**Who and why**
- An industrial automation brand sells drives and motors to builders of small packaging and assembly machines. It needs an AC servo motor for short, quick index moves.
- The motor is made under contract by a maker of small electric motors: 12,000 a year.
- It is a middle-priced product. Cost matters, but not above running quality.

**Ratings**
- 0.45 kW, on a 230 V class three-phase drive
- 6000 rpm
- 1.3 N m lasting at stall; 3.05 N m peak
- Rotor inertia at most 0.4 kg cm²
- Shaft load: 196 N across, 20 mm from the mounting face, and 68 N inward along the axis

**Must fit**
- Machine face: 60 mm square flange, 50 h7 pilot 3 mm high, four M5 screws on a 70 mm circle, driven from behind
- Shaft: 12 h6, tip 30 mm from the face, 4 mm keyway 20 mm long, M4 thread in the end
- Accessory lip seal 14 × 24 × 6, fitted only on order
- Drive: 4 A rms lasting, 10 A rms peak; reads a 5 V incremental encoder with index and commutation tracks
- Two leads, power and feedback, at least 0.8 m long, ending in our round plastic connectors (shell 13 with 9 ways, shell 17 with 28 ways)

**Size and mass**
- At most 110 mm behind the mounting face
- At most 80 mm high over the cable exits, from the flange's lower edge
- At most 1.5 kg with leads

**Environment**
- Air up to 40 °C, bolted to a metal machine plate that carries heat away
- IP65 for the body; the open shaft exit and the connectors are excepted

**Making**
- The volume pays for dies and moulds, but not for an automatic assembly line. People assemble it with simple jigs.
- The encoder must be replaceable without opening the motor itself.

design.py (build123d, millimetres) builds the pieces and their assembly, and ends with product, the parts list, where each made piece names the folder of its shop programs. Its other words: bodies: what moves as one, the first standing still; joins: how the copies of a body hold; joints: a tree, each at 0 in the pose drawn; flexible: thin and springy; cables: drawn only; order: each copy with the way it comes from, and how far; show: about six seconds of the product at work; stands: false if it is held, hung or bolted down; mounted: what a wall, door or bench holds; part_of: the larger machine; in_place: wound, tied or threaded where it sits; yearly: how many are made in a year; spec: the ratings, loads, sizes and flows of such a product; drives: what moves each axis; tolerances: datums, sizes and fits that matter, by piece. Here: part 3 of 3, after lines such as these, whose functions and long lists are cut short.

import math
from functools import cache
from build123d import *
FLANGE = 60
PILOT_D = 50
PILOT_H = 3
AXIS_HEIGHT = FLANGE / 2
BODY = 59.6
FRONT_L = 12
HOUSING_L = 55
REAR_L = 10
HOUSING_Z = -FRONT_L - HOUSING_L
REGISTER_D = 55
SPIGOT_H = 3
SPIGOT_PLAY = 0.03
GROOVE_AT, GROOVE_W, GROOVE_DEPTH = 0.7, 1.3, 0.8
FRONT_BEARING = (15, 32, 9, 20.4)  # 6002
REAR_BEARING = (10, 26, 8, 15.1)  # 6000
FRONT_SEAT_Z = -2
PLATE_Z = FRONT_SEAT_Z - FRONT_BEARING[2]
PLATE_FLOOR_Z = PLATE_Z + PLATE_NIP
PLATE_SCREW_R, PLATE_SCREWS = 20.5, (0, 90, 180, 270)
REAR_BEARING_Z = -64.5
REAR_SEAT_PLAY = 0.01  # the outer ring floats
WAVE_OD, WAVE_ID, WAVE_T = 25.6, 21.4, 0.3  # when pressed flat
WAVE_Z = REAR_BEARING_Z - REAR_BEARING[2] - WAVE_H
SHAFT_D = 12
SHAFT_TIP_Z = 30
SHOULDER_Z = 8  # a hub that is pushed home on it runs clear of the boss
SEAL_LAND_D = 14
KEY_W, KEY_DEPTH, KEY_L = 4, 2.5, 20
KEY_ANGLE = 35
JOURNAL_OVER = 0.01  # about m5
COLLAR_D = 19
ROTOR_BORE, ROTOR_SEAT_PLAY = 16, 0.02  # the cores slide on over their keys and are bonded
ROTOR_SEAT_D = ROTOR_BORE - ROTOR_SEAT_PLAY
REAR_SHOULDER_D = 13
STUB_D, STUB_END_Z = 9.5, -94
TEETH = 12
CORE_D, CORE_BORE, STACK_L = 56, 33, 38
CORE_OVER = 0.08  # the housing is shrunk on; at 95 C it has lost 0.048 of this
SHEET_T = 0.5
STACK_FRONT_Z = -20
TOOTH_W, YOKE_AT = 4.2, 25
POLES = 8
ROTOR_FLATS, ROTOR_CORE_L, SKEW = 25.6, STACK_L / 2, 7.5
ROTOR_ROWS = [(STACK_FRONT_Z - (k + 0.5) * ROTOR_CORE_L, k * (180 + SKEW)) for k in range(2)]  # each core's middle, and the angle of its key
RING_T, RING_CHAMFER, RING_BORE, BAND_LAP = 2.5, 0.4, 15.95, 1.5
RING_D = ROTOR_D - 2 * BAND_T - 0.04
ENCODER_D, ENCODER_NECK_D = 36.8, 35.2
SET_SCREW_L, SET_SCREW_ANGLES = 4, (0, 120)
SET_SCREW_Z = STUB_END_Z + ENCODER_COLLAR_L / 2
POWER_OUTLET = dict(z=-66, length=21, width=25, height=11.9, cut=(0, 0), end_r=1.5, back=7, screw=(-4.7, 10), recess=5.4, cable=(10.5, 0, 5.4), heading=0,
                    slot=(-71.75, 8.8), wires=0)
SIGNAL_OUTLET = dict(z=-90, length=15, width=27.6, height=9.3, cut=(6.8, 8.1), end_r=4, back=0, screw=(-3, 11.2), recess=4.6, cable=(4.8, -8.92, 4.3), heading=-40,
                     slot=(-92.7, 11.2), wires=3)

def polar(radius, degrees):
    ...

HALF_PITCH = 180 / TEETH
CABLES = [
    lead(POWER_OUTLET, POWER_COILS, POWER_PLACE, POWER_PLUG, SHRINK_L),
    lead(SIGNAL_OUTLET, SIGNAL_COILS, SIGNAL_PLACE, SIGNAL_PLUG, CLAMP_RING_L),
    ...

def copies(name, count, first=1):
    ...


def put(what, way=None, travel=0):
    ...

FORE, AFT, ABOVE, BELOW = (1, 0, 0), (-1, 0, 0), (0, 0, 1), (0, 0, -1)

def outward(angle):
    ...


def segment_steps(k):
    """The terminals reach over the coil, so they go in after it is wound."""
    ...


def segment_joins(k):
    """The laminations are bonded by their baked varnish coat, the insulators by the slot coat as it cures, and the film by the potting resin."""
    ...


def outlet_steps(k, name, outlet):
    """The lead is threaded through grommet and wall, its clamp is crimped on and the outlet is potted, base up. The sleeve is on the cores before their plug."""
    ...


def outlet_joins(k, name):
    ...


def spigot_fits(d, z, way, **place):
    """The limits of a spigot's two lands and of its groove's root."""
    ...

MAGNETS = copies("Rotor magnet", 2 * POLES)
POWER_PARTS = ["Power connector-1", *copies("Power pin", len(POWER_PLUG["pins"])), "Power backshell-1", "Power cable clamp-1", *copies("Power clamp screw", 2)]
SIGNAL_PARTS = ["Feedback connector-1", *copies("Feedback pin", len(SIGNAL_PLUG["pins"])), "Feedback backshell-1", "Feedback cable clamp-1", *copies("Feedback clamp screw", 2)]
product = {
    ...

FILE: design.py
    "joins": [*[join for k in range(TEETH) for join in segment_joins(k)],
              *[[hub, "Shaft-1", "press"] for hub in (*copies("Balance ring", 2), "Front bearing inner ring-1", "Rear bearing inner ring-1")],
              *[[core, "Shaft-1", "glue"] for core in copies("Rotor core", 2)],
              *[[magnet, f"Rotor core-{k // POLES + 1}", "glue"] for k, magnet in enumerate(MAGNETS)],
              *[["Rotor band-1", ring, "glue"] for ring in copies("Balance ring", 2)],
              ["Snap ring-1", "Shaft-1", "snap"], ["Plate dowel-1", "Front shield-1", "press"], ["Stator dowel-1", "Housing-1", "press"],
              ["Phase socket-1", "Connection board-1", "solder"], ["Encoder board-1", "Encoder body-1", "glue"], ["Encoder cap-1", "Encoder body-1", "press"],
              # Its contacts and a friction ramp hold each plug, and it pulls out by hand
              ["Phase plug-1", "Phase socket-1", "press"], ["Encoder plug-1", "Encoder socket-1", "press"],
              ["Front potting-1", "Housing-1", "glue"], ["Rear potting-1", "Housing-1", "glue"], *outlet_joins(1, "Power"), *outlet_joins(2, "Encoder"),
              ["Nameplate-1", "Housing-1", "glue"], ["Caution label-1", "Encoder cover-1", "glue"]],
    "joints": [{"name": "shaft", "type": "hinge", "on": "frame", "moves": "rotor", "at": [0, 0, AXIS_HEIGHT], "axis": [1, 0, 0]}],
    "drives": [{"joint": "shaft", "by": ["Stator coil-1", "Rotor magnet-1"], "rated": 1.3, "peak": 3.05, "speed": 36000, "brake": False}],
    # Supply rails, from the drive in its cabinet, which also holds the fuses, the motor's thermal model and the stop and torque-off circuit:
    #   U, V, W: 230 V class three-phase, 3.9 A rms lasting and 10 A for the peak: power connector pins 1 to 3, power lead, phase plug, connection board, coils in star
    #   earth: pin 5, power lead, earth tag on the rear shield
    #   5 V, 100 mA: feedback connector pins 22 and 23, feedback lead, encoder plug; A, B, index and U, V, W signals return on pins 9 to 20
    #   no brake, fan or thermal switch
    "cables": CABLES,
    # Each lead is crimped and tested as a harness. Its ends go through the casting's slot as the outlet is screwed on, and the phases' contacts are then latched in their plug.
    # Each plug is pushed home while the shield or cover stands off by the wires' spare turn. Each connector is crimped, screwed together and clamped on its lead in one step
    "order": [
        *[{"group": f"segment {k + 1}", "steps": segment_steps(k)} for k in range(TEETH)],
        {"group": "board", "steps": [put("Connection board-1"), put("Phase socket-1", AFT, 5)]},
        {"group": "stator", "steps": [put("@segment 1"), *[put(f"@segment {k + 1}", AFT, 60) for k in range(1, TEETH)], put(copies("Phase film", TEETH), AFT, 55), put("@board", AFT, 10)]},
        {"group": "wound housing", "steps": [put("Housing-1"), put("@stator", AFT, 60), put("Stator dowel-1", outward(180), 5), {"put": ["Front potting-1", "Rear potting-1"], "in_place": "poured"}]},
        {"group": "rotor", "steps": [
            put("Shaft-1"), put("Balance ring-1", AFT, 85),
            *[step for k, (_, turn) in enumerate(ROTOR_ROWS, 1) for step in (put(f"Core key-{k}", outward(KEY_ANGLE + turn), 5), put(f"Rotor core-{k}", AFT, 85))], put("Balance ring-2", AFT, 85),
            *[put(magnet, outward(KEY_ANGLE + ROTOR_ROWS[k // POLES][1] + k * 360 / POLES), 10) for k, magnet in enumerate(MAGNETS)],
            {"put": ["Rotor band-1"], "in_place": "wound"}, put(["Rear bearing inner ring-1", "Rear bearing outer ring-1"], AFT, 40)]},
        {"group": "power outlet", "steps": outlet_steps(1, "Power", POWER_OUTLET)},
        {"group": "encoder outlet", "steps": outlet_steps(2, "Encoder", SIGNAL_OUTLET)},
        {"group": "rear shield", "steps": [
            put("Rear shield-1"), put("@power outlet", ABOVE, 15), put(copies("Outlet screw", 2), ABOVE, 20), put("Toothed washer-1", FORE, 15), put("Earth tag-1", FORE, 15), put("Earth screw-1", FORE, 15),
            put("Wave washer-1", FORE, 15), put("Housing O-ring-1", FORE, 20), put("Spigot O-ring-2", AFT, 10)]},
        {"group": "cover", "steps": [put("Encoder cover-1"), put("@encoder outlet", ABOVE, 15), put(copies("Outlet screw", 2, 3), ABOVE, 20)]},
        put("Front shield-1"), put("Spigot O-ring-1", AFT, 10), put("Plate dowel-1", AFT, 10), put(["Front bearing inner ring-1", "Front bearing outer ring-1"], AFT, 15),
        put("Bearing plate-1", AFT, 10), put(copies("Plate screw", len(PLATE_SCREWS)), AFT, 15), put("@rotor", AFT, 50), put("Snap ring-1", FORE, 40),
        put("@wound housing", AFT, 90), put("Phase plug-1", AFT, 10), put("@rear shield", AFT, 40), put(copies("Lock washer", 4), AFT, 15), put(copies("Tie screw", 4), AFT, 75),
        put(["Encoder spring plate-1", "Encoder body-1", "Encoder board-1", "Encoder socket-1", "Encoder hub-1"], AFT, 25), put(copies("Encoder screw", 2), AFT, 20),
        *[put(f"Hub set screw-{k}", outward(KEY_ANGLE + angle), 15) for k, angle in enumerate(SET_SCREW_ANGLES, 1)],
        put("Wire guard-1", AFT, 15), put("Encoder plug-1", ABOVE, 10), put("Encoder cap-1", AFT, 15), put("@cover", AFT, 25), put(copies("Cover screw", 4), AFT, 25),
        put(POWER_PARTS, ABOVE, 60), {"put": ["Shrink sleeve-1"], "in_place": "threaded"}, put(SIGNAL_PARTS, ABOVE, 60),
        put("Nameplate-1", (0, -1, 0), 10), put("Caution label-1", AFT, 10), {"put": ["Cable tie-1"], "in_place": "tied"},
    ],
    "tolerances": {
        "Front shield": {"general": "ISO 2768-mK", "datums": [[0, FLANGE / 2 - 2, 0], [0, PILOT_D / 2, PILOT_H / 2]],
                         "features": [{"at": [0, PILOT_D / 2, PILOT_H / 2], "size": "h7"}, {"at": [0, FRONT_BEARING[1] / 2, (FRONT_SEAT_Z + PLATE_Z) / 2], "size": "H7", "position": 0.03},
                                      {"at": [0, FRONT_BEARING[1] / 2 - 1, FRONT_SEAT_Z], "place": 0.03}, {"at": [0, FRONT_BEARING[1] / 2 + 1, PLATE_FLOOR_Z], "place": 0.03},
                                      *spigot_fits(REGISTER_D, -FRONT_L, -1, position=0.03), {"at": [0, BODY / 2 - 1, -FRONT_L], "place": 0.05}]},
        "Housing": {"general": "ISO 2768-mK", "datums": [[0, BODY / 2 - 0.5, HOUSING_L], [0, CORE_D / 2, HOUSING_L / 2]],
                    "features": [{"at": [0, CORE_D / 2, HOUSING_L / 2], "size": "JS7"}, {"at": [0, REGISTER_D / 2, HOUSING_L - SPIGOT_H], "size": "H7", "position": 0.03},
                                 {"at": [0, BODY / 2 - 0.5, 0], "place": 0.05}, {"at": [0, (CORE_D + REGISTER_D) / 4, STACK_FRONT_Z - HOUSING_Z], "place": 0.05}]},
        "Rear shield": {"general": "ISO 2768-mK", "datums": [[0, 1 - BODY / 2, 0], [0, (CORE_D - SPIGOT_PLAY) / 2, GROOVE_AT / 2]],
                        "features": [*spigot_fits(CORE_D, 0, 1), {"at": [0, (REAR_BEARING[1] + REAR_SEAT_PLAY) / 2, 0], "size": "JS6", "position": 0.02},
                                     {"at": [0, WAVE_ID / 2, WAVE_Z - HOUSING_Z], "place": 0.05}, *spigot_fits(REGISTER_D, -REAR_L, -1, position=0.1), {"at": [0, ENCODER_D / 2, -REAR_L], "place": 0.05}]},
        "Encoder cover": {"general": "ISO 2768-mK", "datums": [[0, BODY / 2 - 1, 0], [0, REGISTER_D / 2, -SPIGOT_H / 2]], "features": [{"at": [0, REGISTER_D / 2, -SPIGOT_H / 2], "size": "H8"}]},
        # The laminations are blanked in a carbide die, and their closed ring is gauged before it is shrunk in
        "Stator lamination": {"general": "ISO 2768-fH", "datums": [[YOKE_AT, 0, 0]], "features": [{"at": [*polar((CORE_D + CORE_OVER) / 2, HALF_PITCH / 2), SHEET_T / 2], "size": "js7"}]},
        "Rotor core": {"general": "ISO 2768-mK", "datums": [[0, ROTOR_FLATS / 2 - 1, 0], [0, ROTOR_BORE / 2, ROTOR_CORE_L / 2]], "features": [{"at": [0, ROTOR_BORE / 2, ROTOR_CORE_L / 2], "size": "H7"}]},
        "Balance ring": {"general": "ISO 2768-mK", "datums": [[0, RING_D / 2 - 1, 0], [0, RING_BORE / 2, RING_T / 2]], "features": [{"at": [0, RING_BORE / 2, RING_T / 2], "size": "JS7"}]},
        "Shaft": {"general": "ISO 2768-mK", "datums": [[0, COLLAR_D / 2 - 1, PLATE_Z], [0, (FRONT_BEARING[0] + JOURNAL_OVER) / 2, (FRONT_SEAT_Z + PLATE_Z) / 2]],
                  "features": [{"at": [0, SHAFT_D / 2, SHAFT_TIP_Z - KEY_L / 2], "size": "h6", "position": 0.02, "ra": 0.8},
                               {"at": [0, (FRONT_BEARING[0] + JOURNAL_OVER) / 2, (FRONT_SEAT_Z + PLATE_Z) / 2], "size": "js5", "ra": 0.4},
                               {"at": [0, (REAR_BEARING[0] + JOURNAL_OVER) / 2, REAR_BEARING_Z - REAR_BEARING[2] / 2], "size": "js5", "position": 0.01, "ra": 0.4},
                               {"at": [0, ROTOR_SEAT_D / 2, STACK_FRONT_Z - ROTOR_CORE_L], "size": "js5", "position": 0.02}, {"at": [0, STUB_D / 2, SET_SCREW_Z], "size": "h6", "position": 0.01},
                               {"at": [0, REAR_SHOULDER_D / 2 - 0.5, REAR_BEARING_Z], "place": 0.05}, {"at": [0, (SHAFT_D + SEAL_LAND_D) / 4, SHOULDER_Z], "place": 0.1},
                               {"at": [SHAFT_D / 2 - KEY_DEPTH, 0, SHAFT_TIP_Z - KEY_L + KEY_W / 2], "d": KEY_W, "size": [-0.03, 0]}]},  # the keyway's width is N9
    },
    "show": [{"move": {"shaft": 90}, "seconds": 0.7}, {"move": {"shaft": 180}, "seconds": 0.7}, {"move": {"shaft": -180}, "seconds": 1.4}, {"move": {"shaft": 1440}, "seconds": 3.2, "steady": True}],
    "stands": False,
    "part_of": "machine axis, with its servo drive",
    "mounted": ["Front shield-1"],
    # IP65 holds for the body; as sold, the shaft has no lip seal and the connectors are not sealed.
    "spec": {"grams": 1300, "volts": 230, "watts": 450, "ip": 65, "rpm": 6000,
             "mates": [["Front shield-1", "PCD 70"], ["Shaft-1", "M4"]],
             "loads": [{"on": "Shaft-1", "newtons": 196, "way": [0, 0, -1], "at": [20, 0, AXIS_HEIGHT]}, {"on": "Shaft-1", "newtons": 68, "way": [-1, 0, 0], "at": [SHAFT_TIP_Z, 0, AXIS_HEIGHT]}, {"joint": "shaft", "newton_metres": 3.05}]},
}
